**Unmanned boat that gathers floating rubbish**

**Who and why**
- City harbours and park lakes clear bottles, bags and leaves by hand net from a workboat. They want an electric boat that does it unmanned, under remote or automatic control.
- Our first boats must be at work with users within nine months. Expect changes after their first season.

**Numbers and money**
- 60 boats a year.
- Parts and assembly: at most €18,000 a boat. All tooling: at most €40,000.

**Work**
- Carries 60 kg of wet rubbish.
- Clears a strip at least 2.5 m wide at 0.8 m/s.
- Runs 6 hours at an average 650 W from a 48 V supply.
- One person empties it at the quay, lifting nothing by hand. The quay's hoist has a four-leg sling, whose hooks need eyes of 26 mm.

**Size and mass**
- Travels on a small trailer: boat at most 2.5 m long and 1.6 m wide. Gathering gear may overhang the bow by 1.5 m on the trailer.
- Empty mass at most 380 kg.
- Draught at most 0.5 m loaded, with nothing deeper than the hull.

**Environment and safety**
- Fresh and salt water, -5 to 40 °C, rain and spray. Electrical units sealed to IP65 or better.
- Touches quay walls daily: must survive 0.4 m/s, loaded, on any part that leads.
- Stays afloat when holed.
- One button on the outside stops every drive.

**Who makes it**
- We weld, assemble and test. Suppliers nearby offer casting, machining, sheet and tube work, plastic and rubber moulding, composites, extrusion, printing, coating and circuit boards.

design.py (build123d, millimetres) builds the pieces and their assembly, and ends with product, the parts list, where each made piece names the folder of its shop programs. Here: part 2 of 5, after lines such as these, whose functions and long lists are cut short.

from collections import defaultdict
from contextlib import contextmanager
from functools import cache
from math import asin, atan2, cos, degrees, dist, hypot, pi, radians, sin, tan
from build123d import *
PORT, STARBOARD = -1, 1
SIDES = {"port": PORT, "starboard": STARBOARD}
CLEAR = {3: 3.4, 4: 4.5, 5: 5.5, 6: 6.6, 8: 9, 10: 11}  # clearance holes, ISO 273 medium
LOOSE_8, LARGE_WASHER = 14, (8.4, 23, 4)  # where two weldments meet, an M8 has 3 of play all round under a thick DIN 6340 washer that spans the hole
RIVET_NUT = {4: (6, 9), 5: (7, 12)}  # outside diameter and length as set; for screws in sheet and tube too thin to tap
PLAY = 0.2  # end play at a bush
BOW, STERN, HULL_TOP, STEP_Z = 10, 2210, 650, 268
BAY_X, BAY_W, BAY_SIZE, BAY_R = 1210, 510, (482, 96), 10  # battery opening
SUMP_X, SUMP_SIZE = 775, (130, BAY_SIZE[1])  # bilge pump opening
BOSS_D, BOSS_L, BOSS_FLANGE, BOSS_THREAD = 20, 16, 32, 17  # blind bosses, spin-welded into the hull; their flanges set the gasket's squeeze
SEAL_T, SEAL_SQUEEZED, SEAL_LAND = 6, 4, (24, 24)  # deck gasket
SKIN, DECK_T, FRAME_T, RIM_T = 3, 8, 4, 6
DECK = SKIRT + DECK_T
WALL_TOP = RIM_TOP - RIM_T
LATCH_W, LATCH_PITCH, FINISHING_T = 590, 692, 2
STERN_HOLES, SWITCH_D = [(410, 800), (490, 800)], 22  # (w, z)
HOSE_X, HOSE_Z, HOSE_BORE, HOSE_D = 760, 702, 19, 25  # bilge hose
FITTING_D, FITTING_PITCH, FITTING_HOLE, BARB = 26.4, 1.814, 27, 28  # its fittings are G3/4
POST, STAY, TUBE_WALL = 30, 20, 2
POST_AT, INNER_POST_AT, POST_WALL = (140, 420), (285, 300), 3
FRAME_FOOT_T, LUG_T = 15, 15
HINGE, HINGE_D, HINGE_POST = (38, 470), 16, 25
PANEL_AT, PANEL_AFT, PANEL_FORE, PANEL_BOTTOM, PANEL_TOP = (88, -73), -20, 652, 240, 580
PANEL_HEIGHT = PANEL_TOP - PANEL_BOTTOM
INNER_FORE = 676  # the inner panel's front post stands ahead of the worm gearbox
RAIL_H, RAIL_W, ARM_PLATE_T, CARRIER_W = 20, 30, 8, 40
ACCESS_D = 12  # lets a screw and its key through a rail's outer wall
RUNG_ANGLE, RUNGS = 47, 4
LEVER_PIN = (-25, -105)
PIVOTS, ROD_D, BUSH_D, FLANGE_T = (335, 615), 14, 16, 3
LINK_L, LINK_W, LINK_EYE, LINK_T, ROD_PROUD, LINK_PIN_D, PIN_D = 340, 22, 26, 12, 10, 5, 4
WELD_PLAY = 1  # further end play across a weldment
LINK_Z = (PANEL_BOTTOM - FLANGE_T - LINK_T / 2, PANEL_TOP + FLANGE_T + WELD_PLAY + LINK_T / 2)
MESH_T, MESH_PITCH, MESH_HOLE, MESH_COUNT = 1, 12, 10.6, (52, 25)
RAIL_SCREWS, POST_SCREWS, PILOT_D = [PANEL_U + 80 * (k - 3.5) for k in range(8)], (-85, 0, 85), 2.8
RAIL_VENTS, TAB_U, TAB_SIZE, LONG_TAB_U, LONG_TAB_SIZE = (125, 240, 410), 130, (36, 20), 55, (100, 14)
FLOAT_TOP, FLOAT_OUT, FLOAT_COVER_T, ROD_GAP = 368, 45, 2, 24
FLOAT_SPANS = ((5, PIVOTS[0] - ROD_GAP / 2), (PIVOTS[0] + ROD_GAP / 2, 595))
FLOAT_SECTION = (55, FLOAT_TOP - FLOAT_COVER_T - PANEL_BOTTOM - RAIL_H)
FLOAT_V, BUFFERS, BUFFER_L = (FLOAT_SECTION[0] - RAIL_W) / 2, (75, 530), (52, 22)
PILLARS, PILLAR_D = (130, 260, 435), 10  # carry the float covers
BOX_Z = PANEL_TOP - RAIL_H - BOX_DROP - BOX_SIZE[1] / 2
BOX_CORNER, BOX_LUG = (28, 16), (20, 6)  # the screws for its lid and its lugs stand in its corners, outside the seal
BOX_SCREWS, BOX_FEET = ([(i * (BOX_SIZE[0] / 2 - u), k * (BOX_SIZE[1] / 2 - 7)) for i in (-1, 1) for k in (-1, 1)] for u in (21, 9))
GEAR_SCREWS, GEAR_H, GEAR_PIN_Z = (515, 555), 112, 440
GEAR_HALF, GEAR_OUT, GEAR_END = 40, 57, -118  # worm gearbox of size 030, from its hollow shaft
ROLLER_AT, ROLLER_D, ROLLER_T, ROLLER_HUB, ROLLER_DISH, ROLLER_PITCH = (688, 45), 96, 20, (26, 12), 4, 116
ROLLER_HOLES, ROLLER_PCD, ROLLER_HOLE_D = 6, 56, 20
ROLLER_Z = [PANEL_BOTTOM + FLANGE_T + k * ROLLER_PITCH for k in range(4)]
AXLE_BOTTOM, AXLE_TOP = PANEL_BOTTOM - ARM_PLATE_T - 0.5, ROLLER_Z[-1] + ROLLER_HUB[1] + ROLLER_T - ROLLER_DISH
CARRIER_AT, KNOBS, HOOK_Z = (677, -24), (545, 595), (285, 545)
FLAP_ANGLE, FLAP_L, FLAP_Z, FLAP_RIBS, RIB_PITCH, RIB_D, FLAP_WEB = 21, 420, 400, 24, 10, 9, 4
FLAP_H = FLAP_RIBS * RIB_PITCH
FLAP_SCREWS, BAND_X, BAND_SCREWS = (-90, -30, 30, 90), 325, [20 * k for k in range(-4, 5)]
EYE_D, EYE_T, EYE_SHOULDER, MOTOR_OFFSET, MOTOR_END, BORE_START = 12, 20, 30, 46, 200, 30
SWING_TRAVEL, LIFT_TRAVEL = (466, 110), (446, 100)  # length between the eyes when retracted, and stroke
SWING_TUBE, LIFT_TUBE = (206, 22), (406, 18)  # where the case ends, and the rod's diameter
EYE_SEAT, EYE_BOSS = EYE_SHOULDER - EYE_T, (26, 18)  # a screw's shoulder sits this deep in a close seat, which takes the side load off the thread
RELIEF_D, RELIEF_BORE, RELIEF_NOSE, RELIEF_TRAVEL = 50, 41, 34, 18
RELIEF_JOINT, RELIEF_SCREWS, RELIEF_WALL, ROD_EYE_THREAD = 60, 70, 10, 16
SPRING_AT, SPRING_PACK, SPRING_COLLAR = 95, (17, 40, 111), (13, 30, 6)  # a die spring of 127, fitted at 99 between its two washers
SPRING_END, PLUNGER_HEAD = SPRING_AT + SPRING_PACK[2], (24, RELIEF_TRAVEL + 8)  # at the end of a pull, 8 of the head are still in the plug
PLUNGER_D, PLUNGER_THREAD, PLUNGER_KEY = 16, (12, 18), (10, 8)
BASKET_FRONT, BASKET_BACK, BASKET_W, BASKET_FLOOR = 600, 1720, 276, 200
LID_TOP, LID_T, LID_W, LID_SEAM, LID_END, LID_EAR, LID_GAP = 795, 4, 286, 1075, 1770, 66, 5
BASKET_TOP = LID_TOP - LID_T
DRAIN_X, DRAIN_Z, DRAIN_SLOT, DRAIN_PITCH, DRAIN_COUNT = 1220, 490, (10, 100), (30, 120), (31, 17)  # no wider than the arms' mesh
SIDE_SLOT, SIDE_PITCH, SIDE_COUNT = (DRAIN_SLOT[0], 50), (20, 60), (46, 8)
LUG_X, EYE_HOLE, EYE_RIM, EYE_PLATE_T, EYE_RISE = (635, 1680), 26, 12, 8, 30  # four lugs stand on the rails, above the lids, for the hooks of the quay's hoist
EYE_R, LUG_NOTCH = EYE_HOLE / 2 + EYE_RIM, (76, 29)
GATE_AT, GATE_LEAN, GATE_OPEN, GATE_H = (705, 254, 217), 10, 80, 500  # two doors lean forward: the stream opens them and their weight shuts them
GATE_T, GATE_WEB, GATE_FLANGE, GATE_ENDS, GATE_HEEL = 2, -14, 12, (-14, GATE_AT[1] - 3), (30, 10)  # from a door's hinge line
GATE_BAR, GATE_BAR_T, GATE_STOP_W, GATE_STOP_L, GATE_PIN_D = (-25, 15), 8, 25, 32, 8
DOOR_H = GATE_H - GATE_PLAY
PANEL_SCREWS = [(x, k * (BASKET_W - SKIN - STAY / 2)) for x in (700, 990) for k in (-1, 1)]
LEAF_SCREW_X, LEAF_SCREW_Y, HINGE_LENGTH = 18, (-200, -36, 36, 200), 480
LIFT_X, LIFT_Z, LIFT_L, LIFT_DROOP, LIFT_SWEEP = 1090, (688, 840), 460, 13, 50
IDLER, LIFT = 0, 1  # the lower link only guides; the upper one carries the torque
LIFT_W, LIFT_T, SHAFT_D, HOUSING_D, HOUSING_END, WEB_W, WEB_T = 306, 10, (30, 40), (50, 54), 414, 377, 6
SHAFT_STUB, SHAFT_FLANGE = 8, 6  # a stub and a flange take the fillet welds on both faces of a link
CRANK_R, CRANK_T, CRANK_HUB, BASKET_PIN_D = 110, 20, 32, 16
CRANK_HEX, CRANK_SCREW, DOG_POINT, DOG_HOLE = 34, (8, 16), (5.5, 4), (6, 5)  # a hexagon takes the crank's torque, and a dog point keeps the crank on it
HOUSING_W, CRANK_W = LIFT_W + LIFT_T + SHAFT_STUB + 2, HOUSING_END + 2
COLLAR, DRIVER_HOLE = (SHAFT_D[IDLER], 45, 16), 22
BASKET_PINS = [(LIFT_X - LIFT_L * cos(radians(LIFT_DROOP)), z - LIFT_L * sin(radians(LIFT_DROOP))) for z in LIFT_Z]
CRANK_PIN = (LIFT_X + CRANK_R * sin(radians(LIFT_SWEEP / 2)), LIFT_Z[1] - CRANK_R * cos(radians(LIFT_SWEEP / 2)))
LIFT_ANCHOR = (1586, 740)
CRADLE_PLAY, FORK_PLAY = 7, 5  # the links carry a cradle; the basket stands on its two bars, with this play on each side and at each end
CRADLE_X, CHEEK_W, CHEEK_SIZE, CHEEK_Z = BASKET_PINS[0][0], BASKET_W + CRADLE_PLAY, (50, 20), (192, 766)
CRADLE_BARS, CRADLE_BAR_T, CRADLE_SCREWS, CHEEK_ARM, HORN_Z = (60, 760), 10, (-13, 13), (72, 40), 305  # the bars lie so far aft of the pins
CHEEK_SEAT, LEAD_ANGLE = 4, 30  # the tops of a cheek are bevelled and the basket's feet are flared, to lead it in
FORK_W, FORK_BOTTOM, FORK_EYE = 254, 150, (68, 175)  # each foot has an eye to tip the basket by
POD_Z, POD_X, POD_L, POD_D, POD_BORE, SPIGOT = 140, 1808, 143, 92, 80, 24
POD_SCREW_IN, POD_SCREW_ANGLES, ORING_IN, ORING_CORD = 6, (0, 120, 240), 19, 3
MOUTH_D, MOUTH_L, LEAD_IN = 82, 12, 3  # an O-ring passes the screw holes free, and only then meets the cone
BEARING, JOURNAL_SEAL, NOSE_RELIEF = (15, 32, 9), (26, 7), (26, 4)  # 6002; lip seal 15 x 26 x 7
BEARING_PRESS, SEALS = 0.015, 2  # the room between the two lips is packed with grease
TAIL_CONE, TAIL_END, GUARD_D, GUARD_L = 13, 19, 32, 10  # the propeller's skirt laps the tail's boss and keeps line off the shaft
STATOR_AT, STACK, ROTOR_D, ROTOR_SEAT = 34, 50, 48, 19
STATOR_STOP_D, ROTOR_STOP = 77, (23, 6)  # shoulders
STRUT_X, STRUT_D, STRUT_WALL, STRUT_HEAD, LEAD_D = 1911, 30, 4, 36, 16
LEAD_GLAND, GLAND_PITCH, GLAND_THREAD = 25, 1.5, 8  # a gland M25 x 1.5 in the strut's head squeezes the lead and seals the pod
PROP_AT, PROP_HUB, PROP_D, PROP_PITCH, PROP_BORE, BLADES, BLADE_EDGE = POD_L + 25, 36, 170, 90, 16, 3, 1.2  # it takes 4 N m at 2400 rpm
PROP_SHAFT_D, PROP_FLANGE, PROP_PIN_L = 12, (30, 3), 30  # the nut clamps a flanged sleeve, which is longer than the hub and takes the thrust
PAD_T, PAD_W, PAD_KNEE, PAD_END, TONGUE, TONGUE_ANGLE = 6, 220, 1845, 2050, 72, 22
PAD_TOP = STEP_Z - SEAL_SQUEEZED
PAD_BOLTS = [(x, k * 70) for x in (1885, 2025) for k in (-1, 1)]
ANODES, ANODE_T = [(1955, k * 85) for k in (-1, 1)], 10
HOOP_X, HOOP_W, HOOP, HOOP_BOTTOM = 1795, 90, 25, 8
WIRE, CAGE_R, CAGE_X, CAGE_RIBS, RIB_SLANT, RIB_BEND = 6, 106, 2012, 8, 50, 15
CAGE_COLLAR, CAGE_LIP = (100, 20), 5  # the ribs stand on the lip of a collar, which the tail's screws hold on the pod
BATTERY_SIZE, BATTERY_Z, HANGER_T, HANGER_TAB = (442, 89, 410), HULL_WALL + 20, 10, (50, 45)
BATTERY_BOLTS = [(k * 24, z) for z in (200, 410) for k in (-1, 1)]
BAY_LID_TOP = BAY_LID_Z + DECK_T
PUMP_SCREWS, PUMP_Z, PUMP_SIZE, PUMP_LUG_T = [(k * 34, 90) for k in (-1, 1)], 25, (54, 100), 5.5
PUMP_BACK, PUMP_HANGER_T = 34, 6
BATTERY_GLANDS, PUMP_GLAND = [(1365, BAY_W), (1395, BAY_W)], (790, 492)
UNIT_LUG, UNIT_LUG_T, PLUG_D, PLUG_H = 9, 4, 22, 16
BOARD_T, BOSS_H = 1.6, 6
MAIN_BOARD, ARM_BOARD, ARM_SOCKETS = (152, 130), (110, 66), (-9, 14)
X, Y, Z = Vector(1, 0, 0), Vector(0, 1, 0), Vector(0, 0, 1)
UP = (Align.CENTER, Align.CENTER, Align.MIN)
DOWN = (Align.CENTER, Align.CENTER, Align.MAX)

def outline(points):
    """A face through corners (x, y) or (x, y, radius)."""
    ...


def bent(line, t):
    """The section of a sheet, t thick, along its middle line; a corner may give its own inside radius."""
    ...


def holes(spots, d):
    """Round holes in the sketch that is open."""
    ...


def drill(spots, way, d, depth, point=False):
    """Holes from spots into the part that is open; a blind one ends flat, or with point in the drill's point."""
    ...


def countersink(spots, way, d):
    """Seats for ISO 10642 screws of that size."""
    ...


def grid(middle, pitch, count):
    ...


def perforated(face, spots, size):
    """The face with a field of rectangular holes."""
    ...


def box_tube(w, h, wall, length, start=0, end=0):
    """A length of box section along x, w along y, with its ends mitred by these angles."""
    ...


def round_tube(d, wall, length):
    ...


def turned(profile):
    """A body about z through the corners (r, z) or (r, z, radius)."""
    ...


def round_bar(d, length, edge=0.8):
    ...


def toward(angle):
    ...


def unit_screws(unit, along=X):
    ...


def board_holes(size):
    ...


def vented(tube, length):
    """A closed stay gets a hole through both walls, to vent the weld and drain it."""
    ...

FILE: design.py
HINGE_ENDS = (PANEL_BOTTOM - ARM_PLATE_T - 2 - LUG_T, PANEL_TOP + ARM_PLATE_T + 2 + WELD_PLAY + LUG_T)


def tapped_rod(d, length):
    with BuildPart() as rod:
        add(round_bar(d, length))
        for z, way in ((0, Z), (length, -Z)):
            drill([(0, 0, z)], way, 5, 12)
            drill([(0, 0, z)], way, 4.2, 15, point=True)
    return rod.part


def make_hinge_pin():
    return tapped_rod(HINGE_D - 0.1, HINGE_ENDS[1] - HINGE_ENDS[0])


# ---------------------------------------------------------------- arms

def rail(fore, screws, d, access=None):
    """A panel's rail; +y looks into the frame. With an access hole, a screw's head bears on the inner wall."""
    with BuildPart() as tube:
        add(box_tube(RAIL_H, RAIL_W, TUBE_WALL, fore - PANEL_AFT - RAIL_H, 45, -45).moved(Pos(PANEL_AFT + RAIL_H / 2, 0, 0)))
        drill([(u, -RAIL_H / 2, 0) for u in PIVOTS], Y, BUSH_D, RAIL_H)
        drill([(u, 0, -RAIL_W / 2) for u in RAIL_SCREWS], Z, PILOT_D, RAIL_W)
        drill([(u, -RAIL_H / 2, 0) for u in screws], Y, CLEAR[d], RAIL_H)
        if access:
            drill([(u, -RAIL_H / 2, 0) for u in screws], Y, access, TUBE_WALL)
    return tube.part


def make_bottom_rail():
    return rail(PANEL_FORE, PILLARS, 5, ACCESS_D)


def inner_rail(screws, d):
    with BuildPart() as tube:
        add(rail(INNER_FORE, screws, d, ACCESS_D))
        drill([(u, 0, -RAIL_W / 2) for u in BUFFERS], Z, 5, RAIL_W)
    return tube.part


def make_inner_bottom_rail():
    return inner_rail(PILLARS, 5)


def make_inner_top_rail():
    return inner_rail(GEAR_SCREWS, 6)


def make_outer_top_rail():
    with BuildPart() as tube:
        add(rail(PANEL_FORE, [PIVOTS[1] - u for u in KNOBS], 8))
        drill([(u, -RAIL_H / 2, 0) for u in RAIL_VENTS], Y, 4, TUBE_WALL)
    return tube.part


def make_rail_tab(size=TAB_SIZE):
    u, h = size[0] / 2, size[1]
    with BuildPart() as tab:
        extrude(outline([(-u, 0), (-u, -h, 3), (u, -h, 3), (u, 0)]), amount=ARM_PLATE_T / 2, both=True)
    return tab.part


def make_panel_post():
    length = PANEL_HEIGHT - RAIL_H
    with BuildPart() as post:
        add(box_tube(RAIL_H, RAIL_W, TUBE_WALL, length, 45, -45))
        drill([(length / 2 + z, 0, -RAIL_W / 2) for z in POST_SCREWS], Z, PILOT_D, RAIL_W)
    return post.part


def mesh_screws(fore):
    posts = (PANEL_AFT + RAIL_H / 2, fore - RAIL_H / 2)
    return [(u, k * (PANEL_HEIGHT - RAIL_H) / 2) for u in RAIL_SCREWS for k in (-1, 1)] + [(u, z) for u in posts for z in POST_SCREWS]


def mesh(fore, gap=None):
    """A panel's screen, with z = 0 at its middle. gap: the corners of a window, round which it stays blank."""
    count = (MESH_COUNT[0] + (fore - PANEL_FORE) // MESH_PITCH, MESH_COUNT[1])
    spots = grid(((PANEL_AFT + fore) / 2, 0), (MESH_PITCH, MESH_PITCH), count)
    with BuildSketch() as border:
        with Locations((PANEL_AFT, 0)):
            Rectangle(fore - PANEL_AFT, PANEL_HEIGHT, align=(Align.MIN, Align.CENTER))
        holes(mesh_screws(fore), 4)
        if gap:
            (u, z), (end, top) = gap
            Polygon((u, z), (end, z), (end, top), (u, top), align=None, mode=Mode.SUBTRACT)
            spots = [spot for spot in spots if spot[0] < u - MESH_PITCH or spot[1] < z - MESH_PITCH / 2]
    field = perforated(border.face(), spots, (MESH_HOLE, MESH_HOLE))
    with BuildPart() as screen:
        extrude(field.moved(Pos(0, 0, -MESH_T / 2)), amount=MESH_T, dir=Z, clean=False)
    return screen.part


def make_mesh():
    return mesh(PANEL_FORE)


def make_inner_mesh():
    """The reach gearbox looks through its window."""
    top = PANEL_HEIGHT / 2 - RAIL_H
    return mesh(INNER_FORE, ((PIVOTS[1] - GEAR_HALF - 2, top - GEAR_H - 2), (PIVOTS[1] + GEAR_HALF + 2, top + 2)))


def make_float(k):
    """One of the two foam blocks of a panel, which lie on either side of the link's rod."""
    start, end = FLOAT_SPANS[k]
    with BuildPart() as block:
        with Locations((start, 0, 0)):
            Box(end - start, *FLOAT_SECTION, align=(Align.MIN, Align.CENTER, Align.CENTER))
        drill([(u, -FLOAT_V, -FLOAT_SECTION[1] / 2) for u in PILLARS if start < u < end], Z, PILLAR_D, FLOAT_SECTION[1])
    return block.part


def make_float_pillar():
    return tapped_rod(PILLAR_D, FLOAT_SECTION[1])


def make_float_cover(panel, side):
    start, end, v, z = FLOAT_SPANS[0][0], FLOAT_SPANS[1][1], FLOAT_OUT - FLOAT_COVER_T / 2, FLOAT_TOP - FLOAT_COVER_T / 2
    with BuildPart() as cover:
        extrude(Plane.YZ.offset(start) * bent([(-RAIL_W / 2, z), (v, z), (v, PANEL_BOTTOM)], FLOAT_COVER_T), amount=end - start, dir=X)
        with BuildSketch(Plane.XY.offset(FLOAT_TOP)):
            with Locations((PIVOTS[0], -RAIL_W / 2)):
                SlotCenterToCenter(RAIL_W, ROD_GAP, rotation=90)
        extrude(amount=-FLOAT_COVER_T, mode=Mode.SUBTRACT)
        drill([(u, 0, FLOAT_TOP) for u in PILLARS], -Z, CLEAR[5], FLOAT_COVER_T)
        with BuildSketch(Plane.XZ.offset(-FLOAT_OUT)):
            with Locations(*[(u, PANEL_BOTTOM) for u in (BUFFERS if panel == "inner" else [end])]):
                RectangleRounded(*((36, 40, 6) if panel == "inner" else (220, 64, 30)))
        extrude(amount=FLOAT_COVER_T, mode=Mode.SUBTRACT)
        if (panel == "inner") == (side == STARBOARD):
            mirror(about=Plane.XZ, mode=Mode.REPLACE)
    return cover.part


def make_hinge_post():
    return box_tube(HINGE_POST, HINGE_POST, TUBE_WALL, PANEL_HEIGHT)


def make_rung():
    length = (PANEL_AT[0] + PANEL_AFT) / cos(radians(RUNG_ANGLE)) - HINGE_POST / 2
    return vented(box_tube(STAY, STAY, TUBE_WALL, length, 0, -RUNG_ANGLE), length)


def make_arm_lever():
    """It caps the lattice, takes the actuator's pin and runs on along the top rail."""
    u, v = PANEL_AT
    with BuildPart() as lever:
        with BuildSketch():
            add(outline([(-19, 24, 18), (-48, -124, 18), (u, v - 30), (u + 430, v - 30, 3), (u + 430, v - 12, 3), (u + 24, v - 12, 6), (u, v + RAIL_W / 2), (12, 24, 14)]))
            add(outline([(2, -30, 6), (-4, -88, 6), (52, -88, 6)]), mode=Mode.SUBTRACT)
            holes([(0, 0)], HINGE_D + 2)
            holes([LEVER_PIN], EYE_D)
            holes([(u + PIVOTS[0], v)], LINK_EYE + 4)
        extrude(amount=ARM_PLATE_T / 2, both=True)
    return lever.part


def make_eye_boss():
    return round_tube(EYE_BOSS[0], (EYE_BOSS[0] - 10) / 2, EYE_BOSS[1])


def radial_holes(z, radius, d, depth, point=False):
    for angle in POD_SCREW_ANGLES:
        drill([toward(angle) * radius + Z * z], -toward(angle), d, depth, point)


def make_spring_tube():
    """The spring stands on its step; the plunger's collar stops on its end wall, which runs on the actuator's rod."""
    r, bore, collar, rod = RELIEF_D / 2, RELIEF_BORE / 2, SPRING_COLLAR[1] / 2 + 0.25, SWING_TUBE[1] / 2 + 0.1
    wall = SPRING_END + SPRING_COLLAR[2] + RELIEF_TRAVEL
    with BuildPart() as tube:
        add(turned([(bore + 0.5, RELIEF_JOINT), (r, RELIEF_JOINT), (r, wall + RELIEF_WALL - 2), (r - 2, wall + RELIEF_WALL), (rod, wall + RELIEF_WALL), (rod, wall),
                    (collar, wall), (collar, SPRING_END), (bore, SPRING_END), (bore, RELIEF_JOINT + 0.5)]))
        radial_holes(RELIEF_SCREWS, r, CLEAR[5], r - bore + 1)
    return tube.part


def make_spring_plug():
    """The spring stands on its end; the plunger's head runs in its pocket and stops on the floor."""
    r, spigot, pocket, floor = RELIEF_D / 2, RELIEF_BORE / 2 - 0.05, PLUNGER_HEAD[0] / 2 + 0.1, SPRING_AT - PLUNGER_HEAD[1] - RELIEF_TRAVEL
    with BuildPart() as plug:
        add(turned([(6, RELIEF_NOSE), (13, RELIEF_NOSE), (r, RELIEF_JOINT - 6), (r, RELIEF_JOINT), (spigot, RELIEF_JOINT), (spigot, SPRING_AT - 0.5), (spigot - 0.5, SPRING_AT),
                    (pocket + 1, SPRING_AT), (pocket, SPRING_AT - 1), (pocket, floor), (6, floor)]))
        radial_holes(RELIEF_SCREWS, spigot, 5, spigot - pocket + 1)
    return plug.part


def make_plunger():
    """z = 0 is the shoulder that clamps the collar on the actuator's rod. Its head is longer than the link's travel, and has a hexagon socket."""
    (d, thread), (flats, depth), r, head, under = PLUNGER_THREAD, PLUNGER_KEY, PLUNGER_D / 2, PLUNGER_HEAD[0] / 2, SPRING_PACK[2]
    top = under + PLUNGER_HEAD[1]
    with BuildPart() as plunger:
        add(turned([(0, -thread), (d / 2 - 1, -thread), (d / 2, 1 - thread), (d / 2, 0), (r - 0.3, 0), (r, 0.3), (r, under), (head - 0.5, under), (head, under + 0.5),
                    (head, top - 1), (head - 1, top), (0, top)]))
        drill([(0, 0, top)], -Z, flats + 0.3, depth + 3, point=True)
        with BuildSketch(Plane.XY.offset(top)):
            RegularPolygon(flats / 2 + 0.05, 6, major_radius=False)
        extrude(amount=-depth, mode=Mode.SUBTRACT)
    return plunger.part


def make_arm_gusset():
    u, v = PANEL_AT
    with BuildPart() as gusset:
        with BuildSketch():
            add(outline([(-30, 0, 18), (u - 26, v - RAIL_W / 2, 4), (u, v - RAIL_W / 2, 4), (u, v + RAIL_W / 2, 4), (2, 30, 18)]))
            holes([(0, 0)], HINGE_D + 2)
        extrude(amount=ARM_PLATE_T / 2, both=True)
    return gusset.part


def make_link_bar():
    with BuildPart() as link:
        with BuildSketch():
            SlotCenterPoint((LINK_L / 2, 0), (LINK_L, 0), LINK_W)
            with Locations((0, 0), (LINK_L, 0)):
                Circle(LINK_EYE / 2)
            holes([(0, 0), (LINK_L, 0)], ROD_D)
        extrude(amount=LINK_T / 2, both=True)
        drill([(x, -LINK_EYE / 2, 0) for x in (0, LINK_L)], Y, LINK_PIN_D, LINK_EYE)
    return link.part


ROD_BOTTOM = LINK_Z[0] - LINK_T / 2 - ROD_PROUD


def pinned_rod(pins):
    with BuildPart() as rod:
        add(round_bar(ROD_D - 0.05, LINK_Z[1] + LINK_T / 2 + ROD_PROUD - ROD_BOTTOM))
        drill([(0, -ROD_D / 2, z - ROD_BOTTOM) for z in pins], Y, LINK_PIN_D, ROD_D)
    return rod.part


def make_link_rod():
    return pinned_rod(LINK_Z)


def make_drive_rod():
    return pinned_rod((*LINK_Z, GEAR_PIN_Z))


def make_hook():
    aft, v = PIVOTS[1] - PANEL_FORE, RAIL_W / 2
    with BuildPart() as hook:
        extrude(outline([(aft, v), (aft + RAIL_H, v), (aft + RAIL_H, v + 34, 8), (aft - 50, v + 34, 6), (aft - 50, v + 16, 6), (aft, v + 16, 4)]), amount=ARM_PLATE_T / 2, both=True)
        drill([(aft - 25, v + 25, -ARM_PLATE_T / 2)], Z, 4, ARM_PLATE_T)
    return hook.part


def make_carrier_plate():
    u, v = ROLLER_AT
    with BuildPart() as plate:
        with BuildSketch():
            add(outline([(KNOBS[0] - 18, -RAIL_W / 2, 6), (622, -RAIL_W / 2, 30), (657, -46, 5), (705, -28, 5), (u + 20, v + 22, 18), (u - 14, v + 22, 18), (628, RAIL_W / 2, 30), (KNOBS[0] - 18, RAIL_W / 2, 6)]))
            holes([ROLLER_AT], BUSH_D)
            holes([(u, 0) for u in KNOBS], CLEAR[8])
        extrude(amount=ARM_PLATE_T / 2, both=True)
    return plate.part


def make_carrier_post():
    with BuildPart() as post:
        add(box_tube(RAIL_H, CARRIER_W, POST_WALL, PANEL_HEIGHT))
        drill([(FLAP_Z - PANEL_BOTTOM + z, -RAIL_H / 2, 0) for z in FLAP_SCREWS], Y, RIVET_NUT[5][0], POST_WALL)
    return post.part


def make_roller():
    r, (hub_d, hub) = ROLLER_D / 2, ROLLER_HUB
    top = hub + ROLLER_T
    with BuildPart() as roller:
        add(turned([(ROD_D / 2, 0), (hub_d / 2, 0), (hub_d / 2, hub), (r, hub, 3), (r, top, 3), (r - 7, top), (r - 7, top - ROLLER_DISH), (ROD_D / 2, top - ROLLER_DISH)]))
        with Locations((0, 0, top)):
            with PolarLocations(ROLLER_PCD / 2, ROLLER_HOLES):
                Hole(ROLLER_HOLE_D / 2)
        drill([(0, -hub_d / 2, hub / 2)], Y, PIN_D, hub_d)
    return roller.part


def make_roller_axle():
    with BuildPart() as axle:
        add(tapped_rod(ROD_D - 0.05, AXLE_TOP - AXLE_BOTTOM))
        drill([(0, -ROD_D / 2, z + ROLLER_HUB[1] / 2 - AXLE_BOTTOM) for z in ROLLER_Z], Y, PIN_D, ROD_D)
    return axle.part


def make_flap():
    with BuildPart() as flap:
        with BuildSketch(Plane.YZ.offset(-CARRIER_W / 2)):
            Rectangle(FLAP_H - RIB_PITCH, FLAP_WEB)
            with GridLocations(RIB_PITCH, 0, FLAP_RIBS, 1):
                Circle(RIB_D / 2)
        extrude(amount=FLAP_L + CARRIER_W / 2)
        drill([(0, y, -RIB_D) for y in FLAP_SCREWS], Z, CLEAR[5], 2 * RIB_D)
        drill([(BAND_X, y, -RIB_D) for y in BAND_SCREWS], Z, CLEAR[3], 2 * RIB_D)
    return flap.part


def flap_strip(width, screws, d):
    with BuildPart() as strip:
        with BuildSketch():
            RectangleRounded(width, FLAP_H + 10, 3)
            holes([(0, y) for y in screws], d)
        extrude(amount=SKIN / 2, both=True)
    return strip.part


def make_flap_clamp():
    return flap_strip(CARRIER_W, FLAP_SCREWS, CLEAR[5])


def make_band_strip():
    return flap_strip(24, BAND_SCREWS, CLEAR[3])


def make_tapped_band_strip():
    return flap_strip(24, BAND_SCREWS, 3)


def make_box_lug():
    """Two of them hang from the top rail and carry the driver box, whose middle is y = 0."""
    (wide, t), top, reach = BOX_LUG, PANEL_TOP - RAIL_H - BOX_Z, BOX_FEET[1][1]
    with BuildPart() as lug:
        with BuildSketch():
            add(outline([(-wide / 2, top), (-wide / 2, -reach - 7, 4), (wide / 2, -reach - 7, 4), (wide / 2, top)]))
            holes([(0, -reach), (0, reach)], 4)
        extrude(amount=t / 2, both=True)
    return lug.part


def circuit_board(size):
    with BuildPart() as board:
        with BuildSketch():
            Rectangle(*size)
            holes(board_holes(size), 3.2)
        extrude(amount=BOARD_T)
    return board.part


def make_arm_board():
    return circuit_board(ARM_BOARD)


def make_main_board():
    return circuit_board(MAIN_BOARD)


# ---------------------------------------------------------------- basket and lift

def make_basket_side():
    with BuildSketch() as border:
        add(outline([(BASKET_FRONT, BASKET_FLOOR), (BASKET_BACK, BASKET_FLOOR), (BASKET_BACK, BASKET_TOP), (BASKET_FRONT, BASKET_TOP)]))
    field = perforated(border.face(), grid((DRAIN_X, DRAIN_Z), SIDE_PITCH, SIDE_COUNT), SIDE_SLOT)
    with BuildPart() as side:
        extrude(field.moved(Pos(0, 0, -SKIN / 2)), amount=SKIN, dir=Z, clean=False)
    return side.part


def make_basket_floor():
    """The floor and the back, in one strip. The floor starts below the bow frame's sill, so all that passes the sill comes in."""
    z, x = BASKET_FLOOR + SKIN / 2, BASKET_BACK - SKIN / 2
    with BuildPart() as floor:
        extrude(Plane.XZ * bent([(BASKET_FRONT, z), (x, z), (x, BASKET_TOP)], SKIN), amount=BASKET_W - SKIN, both=True)
        with BuildSketch(Plane.XY.offset(BASKET_FLOOR)):
            with Locations((DRAIN_X, 0)):
                with GridLocations(*DRAIN_PITCH, DRAIN_COUNT[0], 4):  # the bars span from side to side
                    Rectangle(*DRAIN_SLOT)
        extrude(amount=SKIN, mode=Mode.SUBTRACT)
        with BuildSketch(Plane.YZ.offset(BASKET_BACK)):
            with Locations((0, DRAIN_Z)):
                with GridLocations(*DRAIN_PITCH, DRAIN_COUNT[1], 4):
                    Rectangle(*DRAIN_SLOT)
        extrude(amount=-SKIN, mode=Mode.SUBTRACT)
    return floor.part


def make_basket_rail():
    with BuildPart() as tube:
        add(box_tube(STAY, STAY, TUBE_WALL, BASKET_BACK - SKIN - BASKET_FRONT))
        drill([(x - BASKET_FRONT, 0, STAY / 2) for x, y in PANEL_SCREWS if y > 0], -Z, RIVET_NUT[4][0], TUBE_WALL)
    return tube.part


def make_basket_tie():
    length = 2 * (BASKET_W - SKIN - STAY)
    return vented(box_tube(STAY, STAY, TUBE_WALL, length), length)


def make_lifting_lug():
    with BuildPart() as lug:
        with BuildSketch():
            Rectangle(2 * EYE_R, EYE_RISE, align=(Align.CENTER, Align.MIN))
            with Locations((0, EYE_RISE)):
                Circle(EYE_R)
            holes([(0, EYE_RISE)], EYE_HOLE)
        extrude(amount=EYE_PLATE_T / 2, both=True)
    return lug.part


def make_basket_foot():
    """A short, flared fork that drops over a bar of the cradle. Ashore, the basket stands on it."""
    notch, seat, knee, aft = CHEEK_SIZE[0] / 2 + FORK_PLAY, CHEEK_Z[0], CHEEK_Z[0] - CRADLE_BAR_T, FORK_EYE[0] + EYE_R
    mouth = notch + (knee - FORK_BOTTOM) * tan(radians(LEAD_ANGLE))
    half = [(notch, seat, 3), (notch, knee, 10), (mouth, FORK_BOTTOM, 5)]
    with BuildPart() as foot:
        with BuildSketch():
            add(outline([*half, (aft, FORK_BOTTOM, EYE_R), (aft, BASKET_FLOOR), (-mouth - 16, BASKET_FLOOR), (-mouth - 16, FORK_BOTTOM, 5), *((-x, *rest) for x, *rest in half[::-1])]))
            holes([FORK_EYE], EYE_HOLE)
        extrude(amount=EYE_PLATE_T / 2, both=True)
    return foot.part


CHEEK_TOPS = [(0, CHEEK_Z[1]), (CRADLE_BARS[1], HORN_Z)]

def make_cradle_cheek(bevelled=True):
    """The links hold its upright; its arm reaches aft past the basket's middle and ends in a horn."""
    (wide, t), (low, high), (root, tip), end = CHEEK_SIZE, CHEEK_Z, CHEEK_ARM, CRADLE_BARS[1]
    half, drop = wide / 2, (t - CHEEK_SEAT) / 2 / tan(radians(LEAD_ANGLE))
    with BuildPart() as cheek:
        with BuildSketch():
            add(outline([(-half, low, 5), (end + half, low), (end + half, HORN_Z, 12), (end - half, HORN_Z, 12), (end - half, low + tip, 12),
                         (half, low + root, 60), (half, high, 12), (-half, high, 12)]))
            holes([(0, z) for _, z in BASKET_PINS], 12)
        extrude(amount=t / 2, both=True)
        for x, top in CHEEK_TOPS if bevelled else ():
            for k in (-1, 1):
                extrude(Plane.YZ.offset(x) * outline([(top, k * CHEEK_SEAT / 2), (top, k * t / 2), (top - drop, k * t / 2)]), amount=wide, both=True, mode=Mode.SUBTRACT)
        screws = [(bar + x, low, 0) for bar in CRADLE_BARS for x in CRADLE_SCREWS]
        drill(screws, Y, 8, 20)
        drill(screws, Y, 6.8, 24, point=True)
    return cheek.part


CRADLE_BOLTS = [(x, side * (CHEEK_W + CHEEK_SIZE[1] / 2)) for x in CRADLE_SCREWS for side in SIDES.values()]


def make_cradle_bar():
    """Two of them join the cheeks under the basket, once both sides stand; their slots take up the spacing."""
    with BuildPart() as bar:
        with BuildSketch():
            RectangleRounded(CHEEK_SIZE[0], 2 * (CHEEK_W + CHEEK_SIZE[1] + 8), 6)
            with Locations(*CRADLE_BOLTS):
                SlotOverall(LOOSE_8 + 2, 10, rotation=90, mode=Mode.SUBTRACT)
        extrude(amount=CRADLE_BAR_T / 2, both=True)
    return bar.part


GATE_STOP = GATE_WEB - LINK_PIN_D / 2


def make_gate_bar():
    """Sill or lintel of the gate, with the doors' pivots and the pins that they shut on."""
    with BuildPart() as bar:
        with BuildSketch():
            with Locations((sum(GATE_BAR) / 2, 0)):
                Rectangle(GATE_BAR[1] - GATE_BAR[0], 2 * (BASKET_W - SKIN))
            holes([(0, side * GATE_AT[1]) for side in SIDES.values()], 6)
            holes([(GATE_STOP, side * GATE_STOP_W) for side in SIDES.values()], LINK_PIN_D)
        extrude(amount=GATE_BAR_T / 2, both=True)
    return bar.part


def make_gate_door():
    """z is its hinge line, x runs to its free edge and y aft. The heel on each flange meets the basket's side when it is open."""
    y, z, (along, wide) = GATE_WEB + GATE_T / 2, DOOR_H / 2 - 2 - GATE_T / 2, GATE_HEEL
    heel = (BASKET_W - SKIN - GATE_AT[1] - wide / 2 + along * cos(radians(GATE_OPEN))) / sin(radians(GATE_OPEN))
    with BuildPart() as door:
        extrude(Plane.YZ.offset(GATE_ENDS[0]) * bent([(GATE_FLANGE, -z), (y, -z), (y, z), (GATE_FLANGE, z)], GATE_T), amount=GATE_ENDS[1] - GATE_ENDS[0], dir=X)
        for level in (-z, z):
            with BuildSketch(Plane.XY.offset(level)):
                SlotCenterPoint((along, heel / 2), (along, heel), wide)
            extrude(amount=GATE_T / 2, both=True)
        drill([(0, 0, -DOOR_H / 2)], Z, GATE_PIN_D + 2, DOOR_H)
    return door.part


def deck_sheet(corners, screws):
    with BuildPart() as sheet:
        with BuildSketch():
            add(outline(corners))
            holes(screws, CLEAR[4])
        extrude(amount=-LID_T)
        countersink([(x, y, 0) for x, y in screws], -Z, 4)
    return sheet.part


def make_deck_panel():
    x, w = LUG_X[0] + LUG_NOTCH[0] / 2, LID_W - LUG_NOTCH[1]
    half = [(BASKET_FRONT, w, 5), (x, w, 5), (x, LID_W, 5), (LID_SEAM - LID_GAP, LID_W, 2)]
    return deck_sheet(half + [(x, -y, r) for x, y, r in half[::-1]], PANEL_SCREWS + [(LID_SEAM - LEAF_SCREW_X, y) for y in LEAF_SCREW_Y])


def make_basket_lid():
    """Its two ears are the grips; the rear lugs stand in its notches."""
    (fore, aft), w = (LUG_X[1] + k * LUG_NOTCH[0] / 2 for k in (-1, 1)), LID_W - LUG_NOTCH[1]
    half = [(LID_SEAM + LID_GAP, LID_W, 2), (fore, LID_W, 5), (fore, w, 5), (aft, w, 5), (aft, LID_W, 5), (LID_END + LID_EAR, LID_W, 10), (LID_END + LID_EAR, 160, 10), (LID_END, 160, 10)]
    return deck_sheet(half + [(x, -y, r) for x, y, r in half[::-1]], [(LID_SEAM + LEAF_SCREW_X, y) for y in LEAF_SCREW_Y])


def make_link(level):
    root = SHAFT_D[level] / 2 + 13
    with BuildPart() as link:
        with BuildSketch():
            add(outline([(-root, -root, root - 2), (LIFT_L + 19, -18, 17), (LIFT_L + 19, 18, 17), (-root, root, root - 2)]))
            holes([(0, 0)], SHAFT_D[level] + 0.1)
            holes([(LIFT_L, 0)], BASKET_PIN_D + 2)
        extrude(amount=LIFT_T / 2, both=True)
    return link.part


SHAFT_END = CRANK_W + CRANK_T - LIFT_W


def link_shaft(level, stock=0):
    """z = 0 is the link's inboard face. The link stands against the flange, whose other face runs on the bush. stock is left for grinding."""
    r, flange, face, edge = SHAFT_D[level] / 2 - 0.025 + stock, SHAFT_D[level] / 2 + SHAFT_FLANGE, LIFT_T + SHAFT_STUB, 1 + stock
    return turned([(0, -SHAFT_STUB), (r - edge, -SHAFT_STUB), (r, edge - SHAFT_STUB), (r, LIFT_T), (flange, LIFT_T), (flange, face), (r, face), (r, SHAFT_END - edge), (r - edge, SHAFT_END), (0, SHAFT_END)])


def make_idler_shaft():
    return link_shaft(IDLER)


SHAFT_HEX = CRANK_HEX - 0.06


def make_lift_shaft():
    """The crank stands against the shoulder of its hexagon and points along x."""
    with BuildPart() as shaft:
        add(link_shaft(LIFT))
        with BuildSketch(Plane.XY.offset(SHAFT_END)):
            Circle(SHAFT_D[LIFT])
            RegularPolygon(SHAFT_HEX / 2, 6, major_radius=False, rotation=30, mode=Mode.SUBTRACT)
        extrude(amount=-CRANK_T, mode=Mode.SUBTRACT)
        drill([(-SHAFT_HEX / 2, 0, SHAFT_END - CRANK_T / 2)], X, *DOG_HOLE, point=True)
    return shaft.part


def make_housing(level, stock=0):
    """stock is left in the bore until the housing has been welded in."""
    r, bore, length = HOUSING_D[level] / 2, SHAFT_D[level] / 2 + 2, HOUSING_END - HOUSING_W
    return turned([(bore + 0.5, 0), (r - 1, 0), (r, 1), (r, length - 1), (r - 1, length), (bore + 0.5, length), (bore - stock, length - 0.5 - stock), (bore - stock, 0.5 + stock)])


def make_lift_web():
    with BuildPart() as web:
        with BuildSketch():
            add(outline([(LIFT_X - 90, DECK), (LIFT_X + 90, DECK), (LIFT_X + 45, WALL_TOP), (LIFT_X - 45, WALL_TOP)]))
            for z, d in zip(LIFT_Z, HOUSING_D):
                holes([(LIFT_X, z)], d + 0.2)
            holes([CRANK_PIN], DRIVER_HOLE)
            with Locations((LIFT_X, DECK)):
                Rectangle(36, HOUSING_D[IDLER], mode=Mode.SUBTRACT)
        extrude(amount=WEB_T / 2, both=True)
    return web.part


def make_lift_crank(broached=True):
    """Its set screw goes in from above, along the crank."""
    half = [(-CRANK_HUB, CRANK_HUB, CRANK_HUB - 2), (0, CRANK_HUB), (CRANK_R + 16, 16, 15)]
    with BuildPart() as crank:
        with BuildSketch():
            add(outline(half + [(x, -y, *rest) for x, y, *rest in half[::-1]]))
            if broached:
                RegularPolygon(CRANK_HEX / 2, 6, major_radius=False, rotation=30, mode=Mode.SUBTRACT)
            else:
                holes([(0, 0)], CRANK_HEX)
            holes([(CRANK_R, 0)], 10)
        extrude(amount=CRANK_T / 2, both=True)
        drill([(-CRANK_HUB, 0, 0)], X, CRANK_SCREW[0], CRANK_HUB)
        drill([(CRANK_R, 0, CRANK_T / 2)], -Z, EYE_D, EYE_SEAT)
    return crank.part


def make_anchor_lug():
    """The actuator's screw lies on the origin; x points up."""
    half = [(DECK - LIFT_ANCHOR[1], 45), (-26, 17, 20), (18, 17, 15)]
    with BuildPart() as lug:
        with BuildSketch():
            add(outline(half + [(x, -y, *rest) for x, y, *rest in half[::-1]]))
            holes([(0, 0)], 10)
        extrude(amount=CRANK_T / 2, both=True)
        drill([(0, 0, CRANK_T / 2)], -Z, EYE_D, EYE_SEAT)
    return lug.part


# ---------------------------------------------------------------- thrusters (z runs aft from the pod tube's front, x points down)

def make_thruster_pad():
    z = PAD_TOP - PAD_T / 2
    with BuildPart() as pad:
        extrude(Plane.XZ * bent([(PAD_KNEE - TONGUE, z - TONGUE * tan(radians(TONGUE_ANGLE))), (PAD_KNEE, z), (PAD_END, z)], PAD_T), amount=PAD_W / 2, both=True)
        drill([(x, y, PAD_TOP) for x, y in PAD_BOLTS], -Z, CLEAR[8], PAD_T)
        drill([(STRUT_X, 0, PAD_TOP)], -Z, STRUT_D + 0.2, PAD_T)
        drill([(x, y, PAD_TOP) for x, y in ANODES], -Z, 5, PAD_T)
    return pad.part


STRUT_BOTTOM, STRUT_TOP = POD_Z + STATOR_STOP_D / 2 + 0.5, STEP_Z + 10


def make_pod_strut():
    """Its head stands on the pad and is a pilot in the hull's conduit. The gland's O-ring seals on the head's turned face."""
    r, bore, head, seat, top = STRUT_D / 2, STRUT_D / 2 - STRUT_WALL, STRUT_HEAD / 2, PAD_TOP - STRUT_BOTTOM, STRUT_TOP - STRUT_BOTTOM
    with BuildPart() as strut:
        add(turned([(bore, 0), (r - 0.5, 0), (r, 0.5), (r, seat), (head, seat), (head, top - 0.5), (head - 0.5, top), (bore, top)]))
        drill([(0, 0, top)], -Z, LEAD_GLAND, GLAND_THREAD + 2 * GLAND_PITCH)
        drill([(0, 0, top)], -Z, LEAD_GLAND - GLAND_PITCH, GLAND_THREAD + 4 * GLAND_PITCH, point=True)
    return strut.part


def make_pod_tube(stock=0):
    """stock is left in both seats until the strut has been welded on."""
    r, bore, stop = POD_D / 2, POD_BORE / 2 - stock, STATOR_STOP_D / 2
    mouth = [(MOUTH_D / 2 + 0.5, 0), (MOUTH_D / 2, 1), (MOUTH_D / 2, MOUTH_L), (bore, MOUTH_L + LEAD_IN * (MOUTH_D / 2 - bore))]
    front, back = [*mouth, (bore, STATOR_AT + STACK), (stop, STATOR_AT + STACK)], [*mouth, (bore, SPIGOT + 0.5), (stop, SPIGOT + 0.5)]
    with BuildPart() as tube:
        add(turned([(r, 0), (r, POD_L), *((x, POD_L - z) for x, z in back), *front[::-1]]))
        drill([(-r, 0, STRUT_X - POD_X)], X, STRUT_D, 14)
        for z in (POD_SCREW_IN, POD_L - POD_SCREW_IN):
            radial_holes(z, r, CLEAR[4], 7)
    return tube.part


def spigot_profile():
    """What both end caps push into the pod tube, from the bearing seat outward; z = 0 is the shoulder."""
    r, root, seat, wide = POD_BORE / 2 - 0.03, POD_BORE / 2 - 0.8 * ORING_CORD, (BEARING[1] - BEARING_PRESS) / 2, 2
    mouth = MOUTH_D / 2 - 0.1
    return [(seat, BEARING[2] - SPIGOT), (seat, 0.5 - SPIGOT), (seat + 0.5, -SPIGOT), (r - 0.5, -SPIGOT), (r, 0.5 - SPIGOT),
            (r, -ORING_IN - wide), (root, -ORING_IN - wide), (root, wide - ORING_IN), (r, wide - ORING_IN), (r, -MOUTH_L), (mouth, 1 - MOUTH_L), (mouth, 0), (POD_D / 2, 0)]


def end_cap(profile):
    with BuildPart() as cap:
        add(turned(spigot_profile() + profile))
        radial_holes(-POD_SCREW_IN, MOUTH_D / 2, 4, 9)
        radial_holes(-POD_SCREW_IN, MOUTH_D / 2, 3.3, 12, point=True)
    return cap.part


def make_pod_nose():
    floor, (relief, depth) = BEARING[2] - SPIGOT, NOSE_RELIEF
    return end_cap([(POD_D / 2, 46, 40), (0, 46), (0, floor + depth), (relief / 2, floor + depth), (relief / 2, floor)])


def make_pod_tail():
    floor, seal, shaft, boss = BEARING[2] - SPIGOT, JOURNAL_SEAL[0] / 2, BEARING[0] / 2 + 0.5, GUARD_D / 2
    stop = floor + 1 + SEALS * JOURNAL_SEAL[1]
    return end_cap([(POD_D / 2, 3), (25, TAIL_CONE), (boss, TAIL_CONE), (boss, TAIL_END), (shaft, TAIL_END), (shaft, stop), (seal, stop), (seal, floor)])


PROP_PIN_AT, PROP_SHOULDER, PROP_NUT_AT = PROP_AT + 5, PROP_AT - PROP_FLANGE[1], PROP_AT + PROP_HUB + PLAY


def make_propeller_shaft(stock=0):
    """stock is left on both journals for grinding; the seals run on hard chrome."""
    journal, seat, prop, end = BEARING[0] / 2 + stock, ROTOR_SEAT / 2, PROP_SHAFT_D / 2 - 0.02, PROP_AT + PROP_HUB + 15
    front, shoulder, thread = SPIGOT - BEARING[2] + PLAY, POD_L - SPIGOT - PLAY, PROP_AT + PROP_HUB - 4
    stop, at = ROTOR_STOP[0] / 2, STATOR_AT + STACK
    with BuildPart() as shaft:
        add(turned([(0, front), (journal - 0.5 - stock, front), (journal, front + 0.5 + stock), (journal, SPIGOT + PLAY), (seat, SPIGOT + PLAY), (seat, at), (stop, at), (stop, at + ROTOR_STOP[1]),
                    (seat, at + ROTOR_STOP[1]), (seat, shoulder), (journal, shoulder), (journal, PROP_SHOULDER - 1.5 - 3 * stock), (journal - 0.5 - stock, PROP_SHOULDER),
                    (prop, PROP_SHOULDER), (prop, thread - 5), (prop - 0.5, thread - 4), (5, thread - 4), (5, end - 1), (4, end), (0, end)]))
        drill([(0, -PROP_SHAFT_D / 2, PROP_PIN_AT)], Y, PIN_D, PROP_SHAFT_D)
    return shaft.part


def make_propeller_sleeve():
    """z = 0 is the face that the propeller pushes on; the drive pin passes through it."""
    r, bore, (flange, t), length = PROP_BORE / 2 - 0.025, PROP_SHAFT_D / 2, PROP_FLANGE, PROP_NUT_AT - PROP_AT
    with BuildPart() as sleeve:
        add(turned([(bore, -t), (flange / 2, -t), (flange / 2, 0), (r, 0), (r, length - 0.3), (r - 0.3, length), (bore, length)]))
        drill([(0, -PROP_BORE / 2, PROP_PIN_AT - PROP_AT)], Y, PIN_D + 0.5, PROP_BORE)
    return sleeve.part


def make_propeller(side):
    """Three blades of constant pitch, left-handed to port; the slot in the hub takes the drive pin."""
    sections = []
    for r, chord, thick in ((13, 28, 8), (30, 44, 7), (50, 60, 5.5), (65, 58, 4.2), (77, 42, 3), (PROP_D / 2 - 1, 20, 2)):
        angle = atan2(PROP_PITCH, 2 * pi * r)
        with BuildSketch(Plane((r, 0, PROP_HUB / 2), x_dir=(0, cos(angle), -sin(angle)), z_dir=X)) as section:
            with BuildLine():
                for k in (1, -1):
                    ThreePointArc((-k * chord / 2, k * BLADE_EDGE / 2), (0, k * thick / 2), (k * chord / 2, k * BLADE_EDGE / 2))
                    Line((k * chord / 2, k * BLADE_EDGE / 2), (k * chord / 2, -k * BLADE_EDGE / 2))
            make_face()
        sections.append(section.sketch.face())
    with BuildPart() as blade:
        loft(sections)
    with BuildPart() as propeller:
        Cone(25, 19, PROP_HUB, align=UP)
        Cylinder(25, GUARD_L, align=DOWN)
        Cylinder(GUARD_D / 2 + 0.6, GUARD_L, align=DOWN, mode=Mode.SUBTRACT)
        with PolarLocations(0, BLADES):
            add(blade.part)
        Cylinder(PROP_BORE / 2, PROP_HUB, align=UP, mode=Mode.SUBTRACT)
        Box(PIN_D + 0.3, PROP_PIN_L + 2, PROP_PIN_AT - PROP_AT + PIN_D / 2 + 0.5, align=UP, mode=Mode.SUBTRACT)
        if side == STARBOARD:
            mirror(about=Plane.XZ, mode=Mode.REPLACE)
    return propeller.part


def make_hoop_post():
    top = PAD_TOP - PAD_T / 2 - (PAD_KNEE - HOOP_X) * tan(radians(TONGUE_ANGLE)) - PAD_T / 2 / cos(radians(TONGUE_ANGLE))
    return box_tube(HOOP, HOOP, TUBE_WALL, top - HOOP_BOTTOM, 0, TONGUE_ANGLE)


def make_hoop_bar():
    return vented(box_tube(HOOP, HOOP, TUBE_WALL, 2 * HOOP_W - HOOP), 2 * HOOP_W - HOOP)


def make_cage_ring():
    with BuildPart() as ring:
        Torus(CAGE_R, WIRE / 2)
    return ring.part


COLLAR_AT, LIP_SLOPE = POD_L - CAGE_COLLAR[1], CAGE_LIP * tan(radians(RIB_SLANT))
RIB_FOOT = ((CAGE_COLLAR[0] + CAGE_LIP) / 2, COLLAR_AT + 1 + LIP_SLOPE / 2)
RIB_KNEE = (CAGE_R + WIRE, RIB_FOOT[1] + (CAGE_R + WIRE - RIB_FOOT[0]) / tan(radians(RIB_SLANT)))
RIB_END = CAGE_X - POD_X + WIRE / 2


def make_cage_collar():
    """The back of its lip is square to the ribs."""
    r, bore = CAGE_COLLAR[0] / 2, POD_D / 2 + 0.15
    with BuildPart() as collar:
        add(turned([(bore + 0.5, COLLAR_AT), (r + CAGE_LIP, COLLAR_AT), (r + CAGE_LIP, COLLAR_AT + 1), (r, COLLAR_AT + 1 + LIP_SLOPE), (r, POD_L), (bore, POD_L), (bore, COLLAR_AT + 0.5)]))
        radial_holes(POD_L - POD_SCREW_IN, r, CLEAR[4], r - bore + 1)
    return collar.part


def make_cage_rib():
    with BuildPart() as rib:
        with BuildLine(Plane.XZ) as path:
            FilletPolyline(RIB_FOOT, RIB_KNEE, (RIB_KNEE[0], RIB_END), radius=RIB_BEND)
        with BuildSketch(Plane.XY.offset(RIB_END)):
            with Locations((RIB_KNEE[0], 0)):
                Circle(WIRE / 2)
        sweep(path=path.line)
    return rib.part


# ---------------------------------------------------------------- standard parts

def socket_screw(head, d, length, top):
    with BuildPart() as screw:
        add(turned([(0, -length), (0.38 * d, -length), (d / 2, 0.12 * d - length), *head, (0, top)]))
        with BuildSketch(Plane.XY.offset(top)):
            RegularPolygon(0.3 * d, 6, major_radius=False)
        extrude(amount=-0.35 * d, mode=Mode.SUBTRACT)
    return screw.part


@cache
def make_button_screw(d, length):  # ISO 7380
    r, h = {3: 5.7, 4: 7.6, 5: 9.5, 6: 10.5, 8: 14, 10: 17.5}[d] / 2, 0.55 * d
    return socket_screw([(d / 2, 0), (r, 0), (r, 0.15 * h), (0.9 * r, 0.4 * h), (0.42 * r, h)], d, length, h)


@cache
def make_countersunk_screw(d, length):  # ISO 10642
    return socket_screw([(d / 2, -0.62 * d), (1.12 * d, 0)], d, length, 0)


@cache
def make_shoulder_screw(d, length, thread, thread_length):  # ISO 7379; z = 0 is the shoulder
    r, head = d / 2 - 0.02, length + 0.72 * d
    return socket_screw([(thread / 2, 0), (r, 0), (r, length), (0.75 * d, length), (0.75 * d, head)], thread, thread_length, head)


def make_knob_screw():
    return socket_screw([(4, 0), (11, 0), (11, 16, 2)], 8, 40, 16)


@cache
def make_tapping_screw(d, length):
    return turned([(0, -length), (0.1 * d, -length), (d / 2, 0.8 * d - length), (d / 2, 0), (0.95 * d, 0), (0.95 * d, 0.48 * d), (0.63 * d, 0.83 * d), (0, 0.83 * d)])


def make_lock_nut():  # ISO 7040 M10
    with BuildPart() as nut:
        with BuildSketch():
            RegularPolygon(8, 6, major_radius=False)
        extrude(amount=8.4)
        Cylinder(6.9, 11.4, align=UP)
        Cylinder(5, 11.4, align=UP, mode=Mode.SUBTRACT)
    return nut.part


def ring(bore, outside, height):
    return round_tube(outside, (outside - bore) / 2, height)


def make_hull_boss():
    """Its flange stands on z = 0; the stainless core that is moulded into it is drawn as one with it"""
    r, flange, floor = BOSS_D / 2, BOSS_FLANGE / 2, SEAL_SQUEEZED - BOSS_THREAD
    return turned([(0, -BOSS_L), (r, -BOSS_L), (r, 0), (flange, 0), (flange, SEAL_SQUEEZED), (4, SEAL_SQUEEZED), (4, floor), (0, floor)])


def make_shaft_collar():  # DIN 705 A
    with BuildPart() as collar:
        add(ring(*COLLAR))
        drill([(COLLAR[1] / 2, 0, COLLAR[2] / 2)], -X, 8, COLLAR[1] / 2)
    return collar.part


def make_set_screw():  # ISO 4026 M8 x 8
    return socket_screw([(4, 0)], 8, 8, 0)


def make_crank_screw():  # ISO 4028; z = 0 is the shoulder behind its dog point
    (d, length), (dog, reach) = CRANK_SCREW, DOG_POINT
    with BuildPart() as screw:
        Cylinder(d / 2, length - reach, align=UP)
        Cylinder(dog / 2, reach, align=DOWN)
        with BuildSketch(Plane.XY.offset(length - reach)):
            RegularPolygon(d / 4, 6, major_radius=False)
        extrude(amount=-d / 2, mode=Mode.SUBTRACT)
    return screw.part


def make_skin_fitting():
    r, barb, bore = FITTING_D / 2, HOSE_BORE / 2, HOSE_BORE / 2 - 2
    return turned([(bore, -14 - BARB), (barb, -14 - BARB), (barb, -14), (r, -14), (r, 0), (20, 0), (20, 4, 2), (bore, 4)])


ELBOW_THREAD, ELBOW_REACH = 16, 45


def make_hose_elbow():
    """It stands on a lid, with one barb below it and one along x."""
    r, barb, bore, z, end = FITTING_D / 2, HOSE_BORE / 2, HOSE_BORE - 4, HOSE_Z - BAY_LID_TOP, -ELBOW_THREAD - BARB
    with BuildPart() as elbow:
        add(turned([(0, end), (barb, end), (barb, -ELBOW_THREAD), (r, -ELBOW_THREAD), (r, 0), (18, 0), (18, 4), (13, 4), (13, z + 14, 4), (0, z + 14)]))
        with Locations(Plane((0, 0, z), z_dir=X)):
            Cylinder(barb, ELBOW_REACH, align=UP)
        drill([(0, 0, end)], Z, bore, z + 9 - end)
        drill([(0, 0, z)], X, bore - 1, ELBOW_REACH)
    return elbow.part


def make_rivet_nut(d):
    """Flush in the face z = 0; the bulge behind the sheet is left off"""
    outside, length = RIVET_NUT[d]
    return turned([(d / 2, 0), (d / 2, -length), (outside / 2, -length), (outside / 2, 0)])


def make_grommet(hole, sheet):
    r = hole / 2
    return turned([(r - 5, -2, 1.5), (r + 2, -2), (r + 2, 0), (r, 0), (r, sheet), (r + 2, sheet), (r + 2, sheet + 2), (r - 5, sheet + 2, 1.5)])


def make_finishing_washer():
    return turned([(2.65, 0), (13, 0), (13, 1), (10, FINISHING_T), (2.65, FINISHING_T)])


def make_spring_pin(d, length):  # ISO 8752, drawn closed as it sits and without its slot
    return turned([(0.3 * d, -length / 2), (d / 2 - 0.3, -length / 2), (d / 2, 0.8 - length / 2), (d / 2, length / 2 - 0.8), (d / 2 - 0.3, length / 2), (0.3 * d, length / 2)])


def make_flanged_bush(bore, outside, length, flange_d, flange_t):
    """The flange stands on z = 0. Drawn as it sits; as sold it is about 0.1 larger than its seat"""
    r, top = bore / 2 + 0.03, flange_t - PLAY
    return turned([(r, -length), (outside / 2, -length), (outside / 2, 0), (flange_d / 2, 0), (flange_d / 2, top), (r, top)])


def make_o_ring():
    with BuildPart() as o_ring:
        Torus((75 + ORING_CORD) / 2, ORING_CORD / 2)
    return o_ring.part


def make_gland(d):
    flats, height, bore = {12: (15, 22, 6.5), 16: (19, 25, 10), LEAD_GLAND: (30, 36, LEAD_D)}[d]
    with BuildPart() as gland:
        add(turned([(0, -GLAND_THREAD), (d / 2, -GLAND_THREAD), (d / 2, 0), (0.4 * flats, 0), (0.4 * flats, 5.5), (0.56 * flats, 5.5), (0.56 * flats, height - 5.5), (0.4 * flats, height), (0, height)]))
        with BuildSketch():
            RegularPolygon(flats / 2, 6, major_radius=False)
        extrude(amount=3.5)
        Cylinder(bore / 2, 2 * height, mode=Mode.SUBTRACT)
    return gland.part


def panel_fitting(shank, depth, head):
    """A fitting that is screwed into a panel whose face is z = 0."""
    return turned([(0, -depth), (shank / 2, -depth), (shank / 2, 0), *head])


def make_buffer(length):
    return panel_fitting(5, RAIL_W, [(5, 0), (5, length - 10), (7.5, length - 10), (7.5, length, 3), (0, length)])


def make_anode():
    return turned([(CLEAR[5] / 2, 0), (22, 0), (22, ANODE_T, 4), (CLEAR[5] / 2, ANODE_T)])


def make_vent_plug():
    return panel_fitting(12, 12, [(9, 0), (9, 5, 2), (0, 5)])


def make_lamp():
    return panel_fitting(12, 14, [(15, 0), (15, 7, 5), (0, 7)])


def make_aerial_gland():
    return panel_fitting(12, 12, [(18, 0), (18, 9, 3), (10, 14), (10, 32, 5), (3, 32), (3, -11), (0, -11)])


def make_whip_antenna():
    with BuildPart() as whip:
        add(panel_fitting(12, 12, [(18, 0), (18, 9, 3), (10, 14), (10, 32, 5), (0, 32)]))
        with BuildLine(Plane.XZ):
            FilletPolyline((0, 30), (0, 66), (-48, 48), radius=9)
        with BuildSketch(Plane.XY.offset(30)):
            Circle(2.5)
        sweep()
    return whip.part


def make_satellite_antenna():
    return panel_fitting(15.9, 16, [(14, 0), (14, 2), (11, 2), (11, 66), (55, 72), (55, 80, 3), (28, 88, 60), (0, 88)])


def make_thin_nut(d, flats, height):
    with BuildPart() as nut:
        with BuildSketch():
            RegularPolygon(flats / 2, 6, major_radius=False)
            Circle(d / 2, mode=Mode.SUBTRACT)
        extrude(amount=height)
    return nut.part


def make_dome_camera():
    return turned([(0, 0), (17, 0), (17, 44, 16), (0, 44)])


def make_isolator():
    with BuildPart() as switch:
        add(panel_fitting(SWITCH_D, 45, [(28, 0), (28, 10, 3), (0, 10)]))
        Box(50, 12, 26, align=UP)
    return switch.part


def make_stop_button():
    return panel_fitting(SWITCH_D, 45, [(15, 0), (15, 8), (9, 8), (9, 16), (20, 16), (20, 28, 7), (0, 28)])


def make_charge_socket():
    return panel_fitting(SWITCH_D, 35, [(18, 0), (18, 18, 3), (0, 18)])


def sockets(unit):
    """Where a unit's sockets stand, column by column, from its middle."""
    _, size, count = unit
    return grid((0, 0), (size[0] / count[0], size[1] / count[1]), count)


def make_sealed_unit(unit):
    """Each keyed socket is drawn with its plug, or its cap, in place."""
    _, size, count = unit
    length, width, height = size
    with BuildPart() as case:
        with BuildSketch():
            RectangleRounded(length, width, 5)
        extrude(amount=height)
        with BuildSketch():
            RectangleRounded(length + 4 * UNIT_LUG, min(width - 10, 40), 5)
            holes(unit_screws(((0, 0), size)), CLEAR[5])
        extrude(amount=UNIT_LUG_T)
        if count:
            d = min(PLUG_D, length / count[0] - 5, width / count[1] - 5)
            with BuildSketch(Plane.XY.offset(height)):
                with Locations(*sockets(unit)):
                    Circle(d / 2)
                    Rectangle(d / 2 + 1.5, 3, align=(Align.MIN, Align.CENTER))
            extrude(amount=PLUG_H)
    return case.part


def make_battery():
    length, width, height = BATTERY_SIZE
    with BuildPart() as battery:
        Box(length, width, height, align=UP)
        fillet(battery.edges().filter_by(Axis.X), 6)
        with Locations(((BATTERY_GLANDS[0][0] + BATTERY_GLANDS[1][0]) / 2 - BAY_X, 0, height)):
            Box(70, 50, 18, align=UP)
        for end in (-1, 1):
            drill([(end * length / 2, y, z - BATTERY_Z) for y, z in BATTERY_BOLTS], -X * end, 8, 15)
    return battery.part


def make_bilge_pump():
    """Its bracket lies on x = 0."""
    with BuildPart() as pump:
        with Locations((PUMP_BACK, 0, 0)):
            Cylinder(PUMP_SIZE[0] / 2, PUMP_SIZE[1], align=UP)
        with Locations((PUMP_BACK + SUMP_X - HOSE_X, 0, PUMP_SIZE[1])):
            Cylinder(HOSE_BORE / 2, BARB, align=UP)
        with Locations((0, 0, PUMP_SCREWS[0][1] - PUMP_Z)):
            Box(PUMP_LUG_T, 82, 24, align=(Align.MIN, Align.CENTER, Align.CENTER))
            Box(12, 30, 24, align=(Align.MIN, Align.CENTER, Align.CENTER))
        drill([(0, y, z - PUMP_Z) for y, z in PUMP_SCREWS], X, CLEAR[5], PUMP_LUG_T)
    return pump.part


def make_actuator_case(end, rod_d):
    """x runs from the rear eye along the rod; the motor lies toward +y."""
    with BuildPart() as case:
        with BuildSketch(Plane.YZ.offset(22)):
            SlotCenterPoint((MOTOR_OFFSET / 2, 0), (MOTOR_OFFSET, 0), 44)
        extrude(amount=53)
        with Locations(Plane.YZ.offset(75)):
            Cylinder(20, end - 75, align=UP)
            with Locations((MOTOR_OFFSET, 0)):
                Cylinder(21, MOTOR_END - 75, align=UP)
        with BuildSketch():
            SlotCenterPoint((10, 0), (0, 0), 28)
            holes([(0, 0)], EYE_D + 0.05)
        extrude(amount=EYE_T / 2 - PLAY, both=True)
        drill([(BORE_START, 0, 0)], X, rod_d + 0.1, end)
    return case.part


def rod_eye(d, length):
    """An eye on the origin, with a shank toward -x."""
    with BuildPart() as rod:
        with Locations(Plane.YZ):
            Cylinder(d / 2, length, align=DOWN)
        Cylinder(13, EYE_T - 2 * PLAY)
        Cylinder(EYE_D / 2 + 0.025, EYE_T, mode=Mode.SUBTRACT)
    return rod.part


def make_lift_rod():
    return rod_eye(LIFT_TUBE[1], LIFT_TRAVEL[0] - BORE_START - 2)
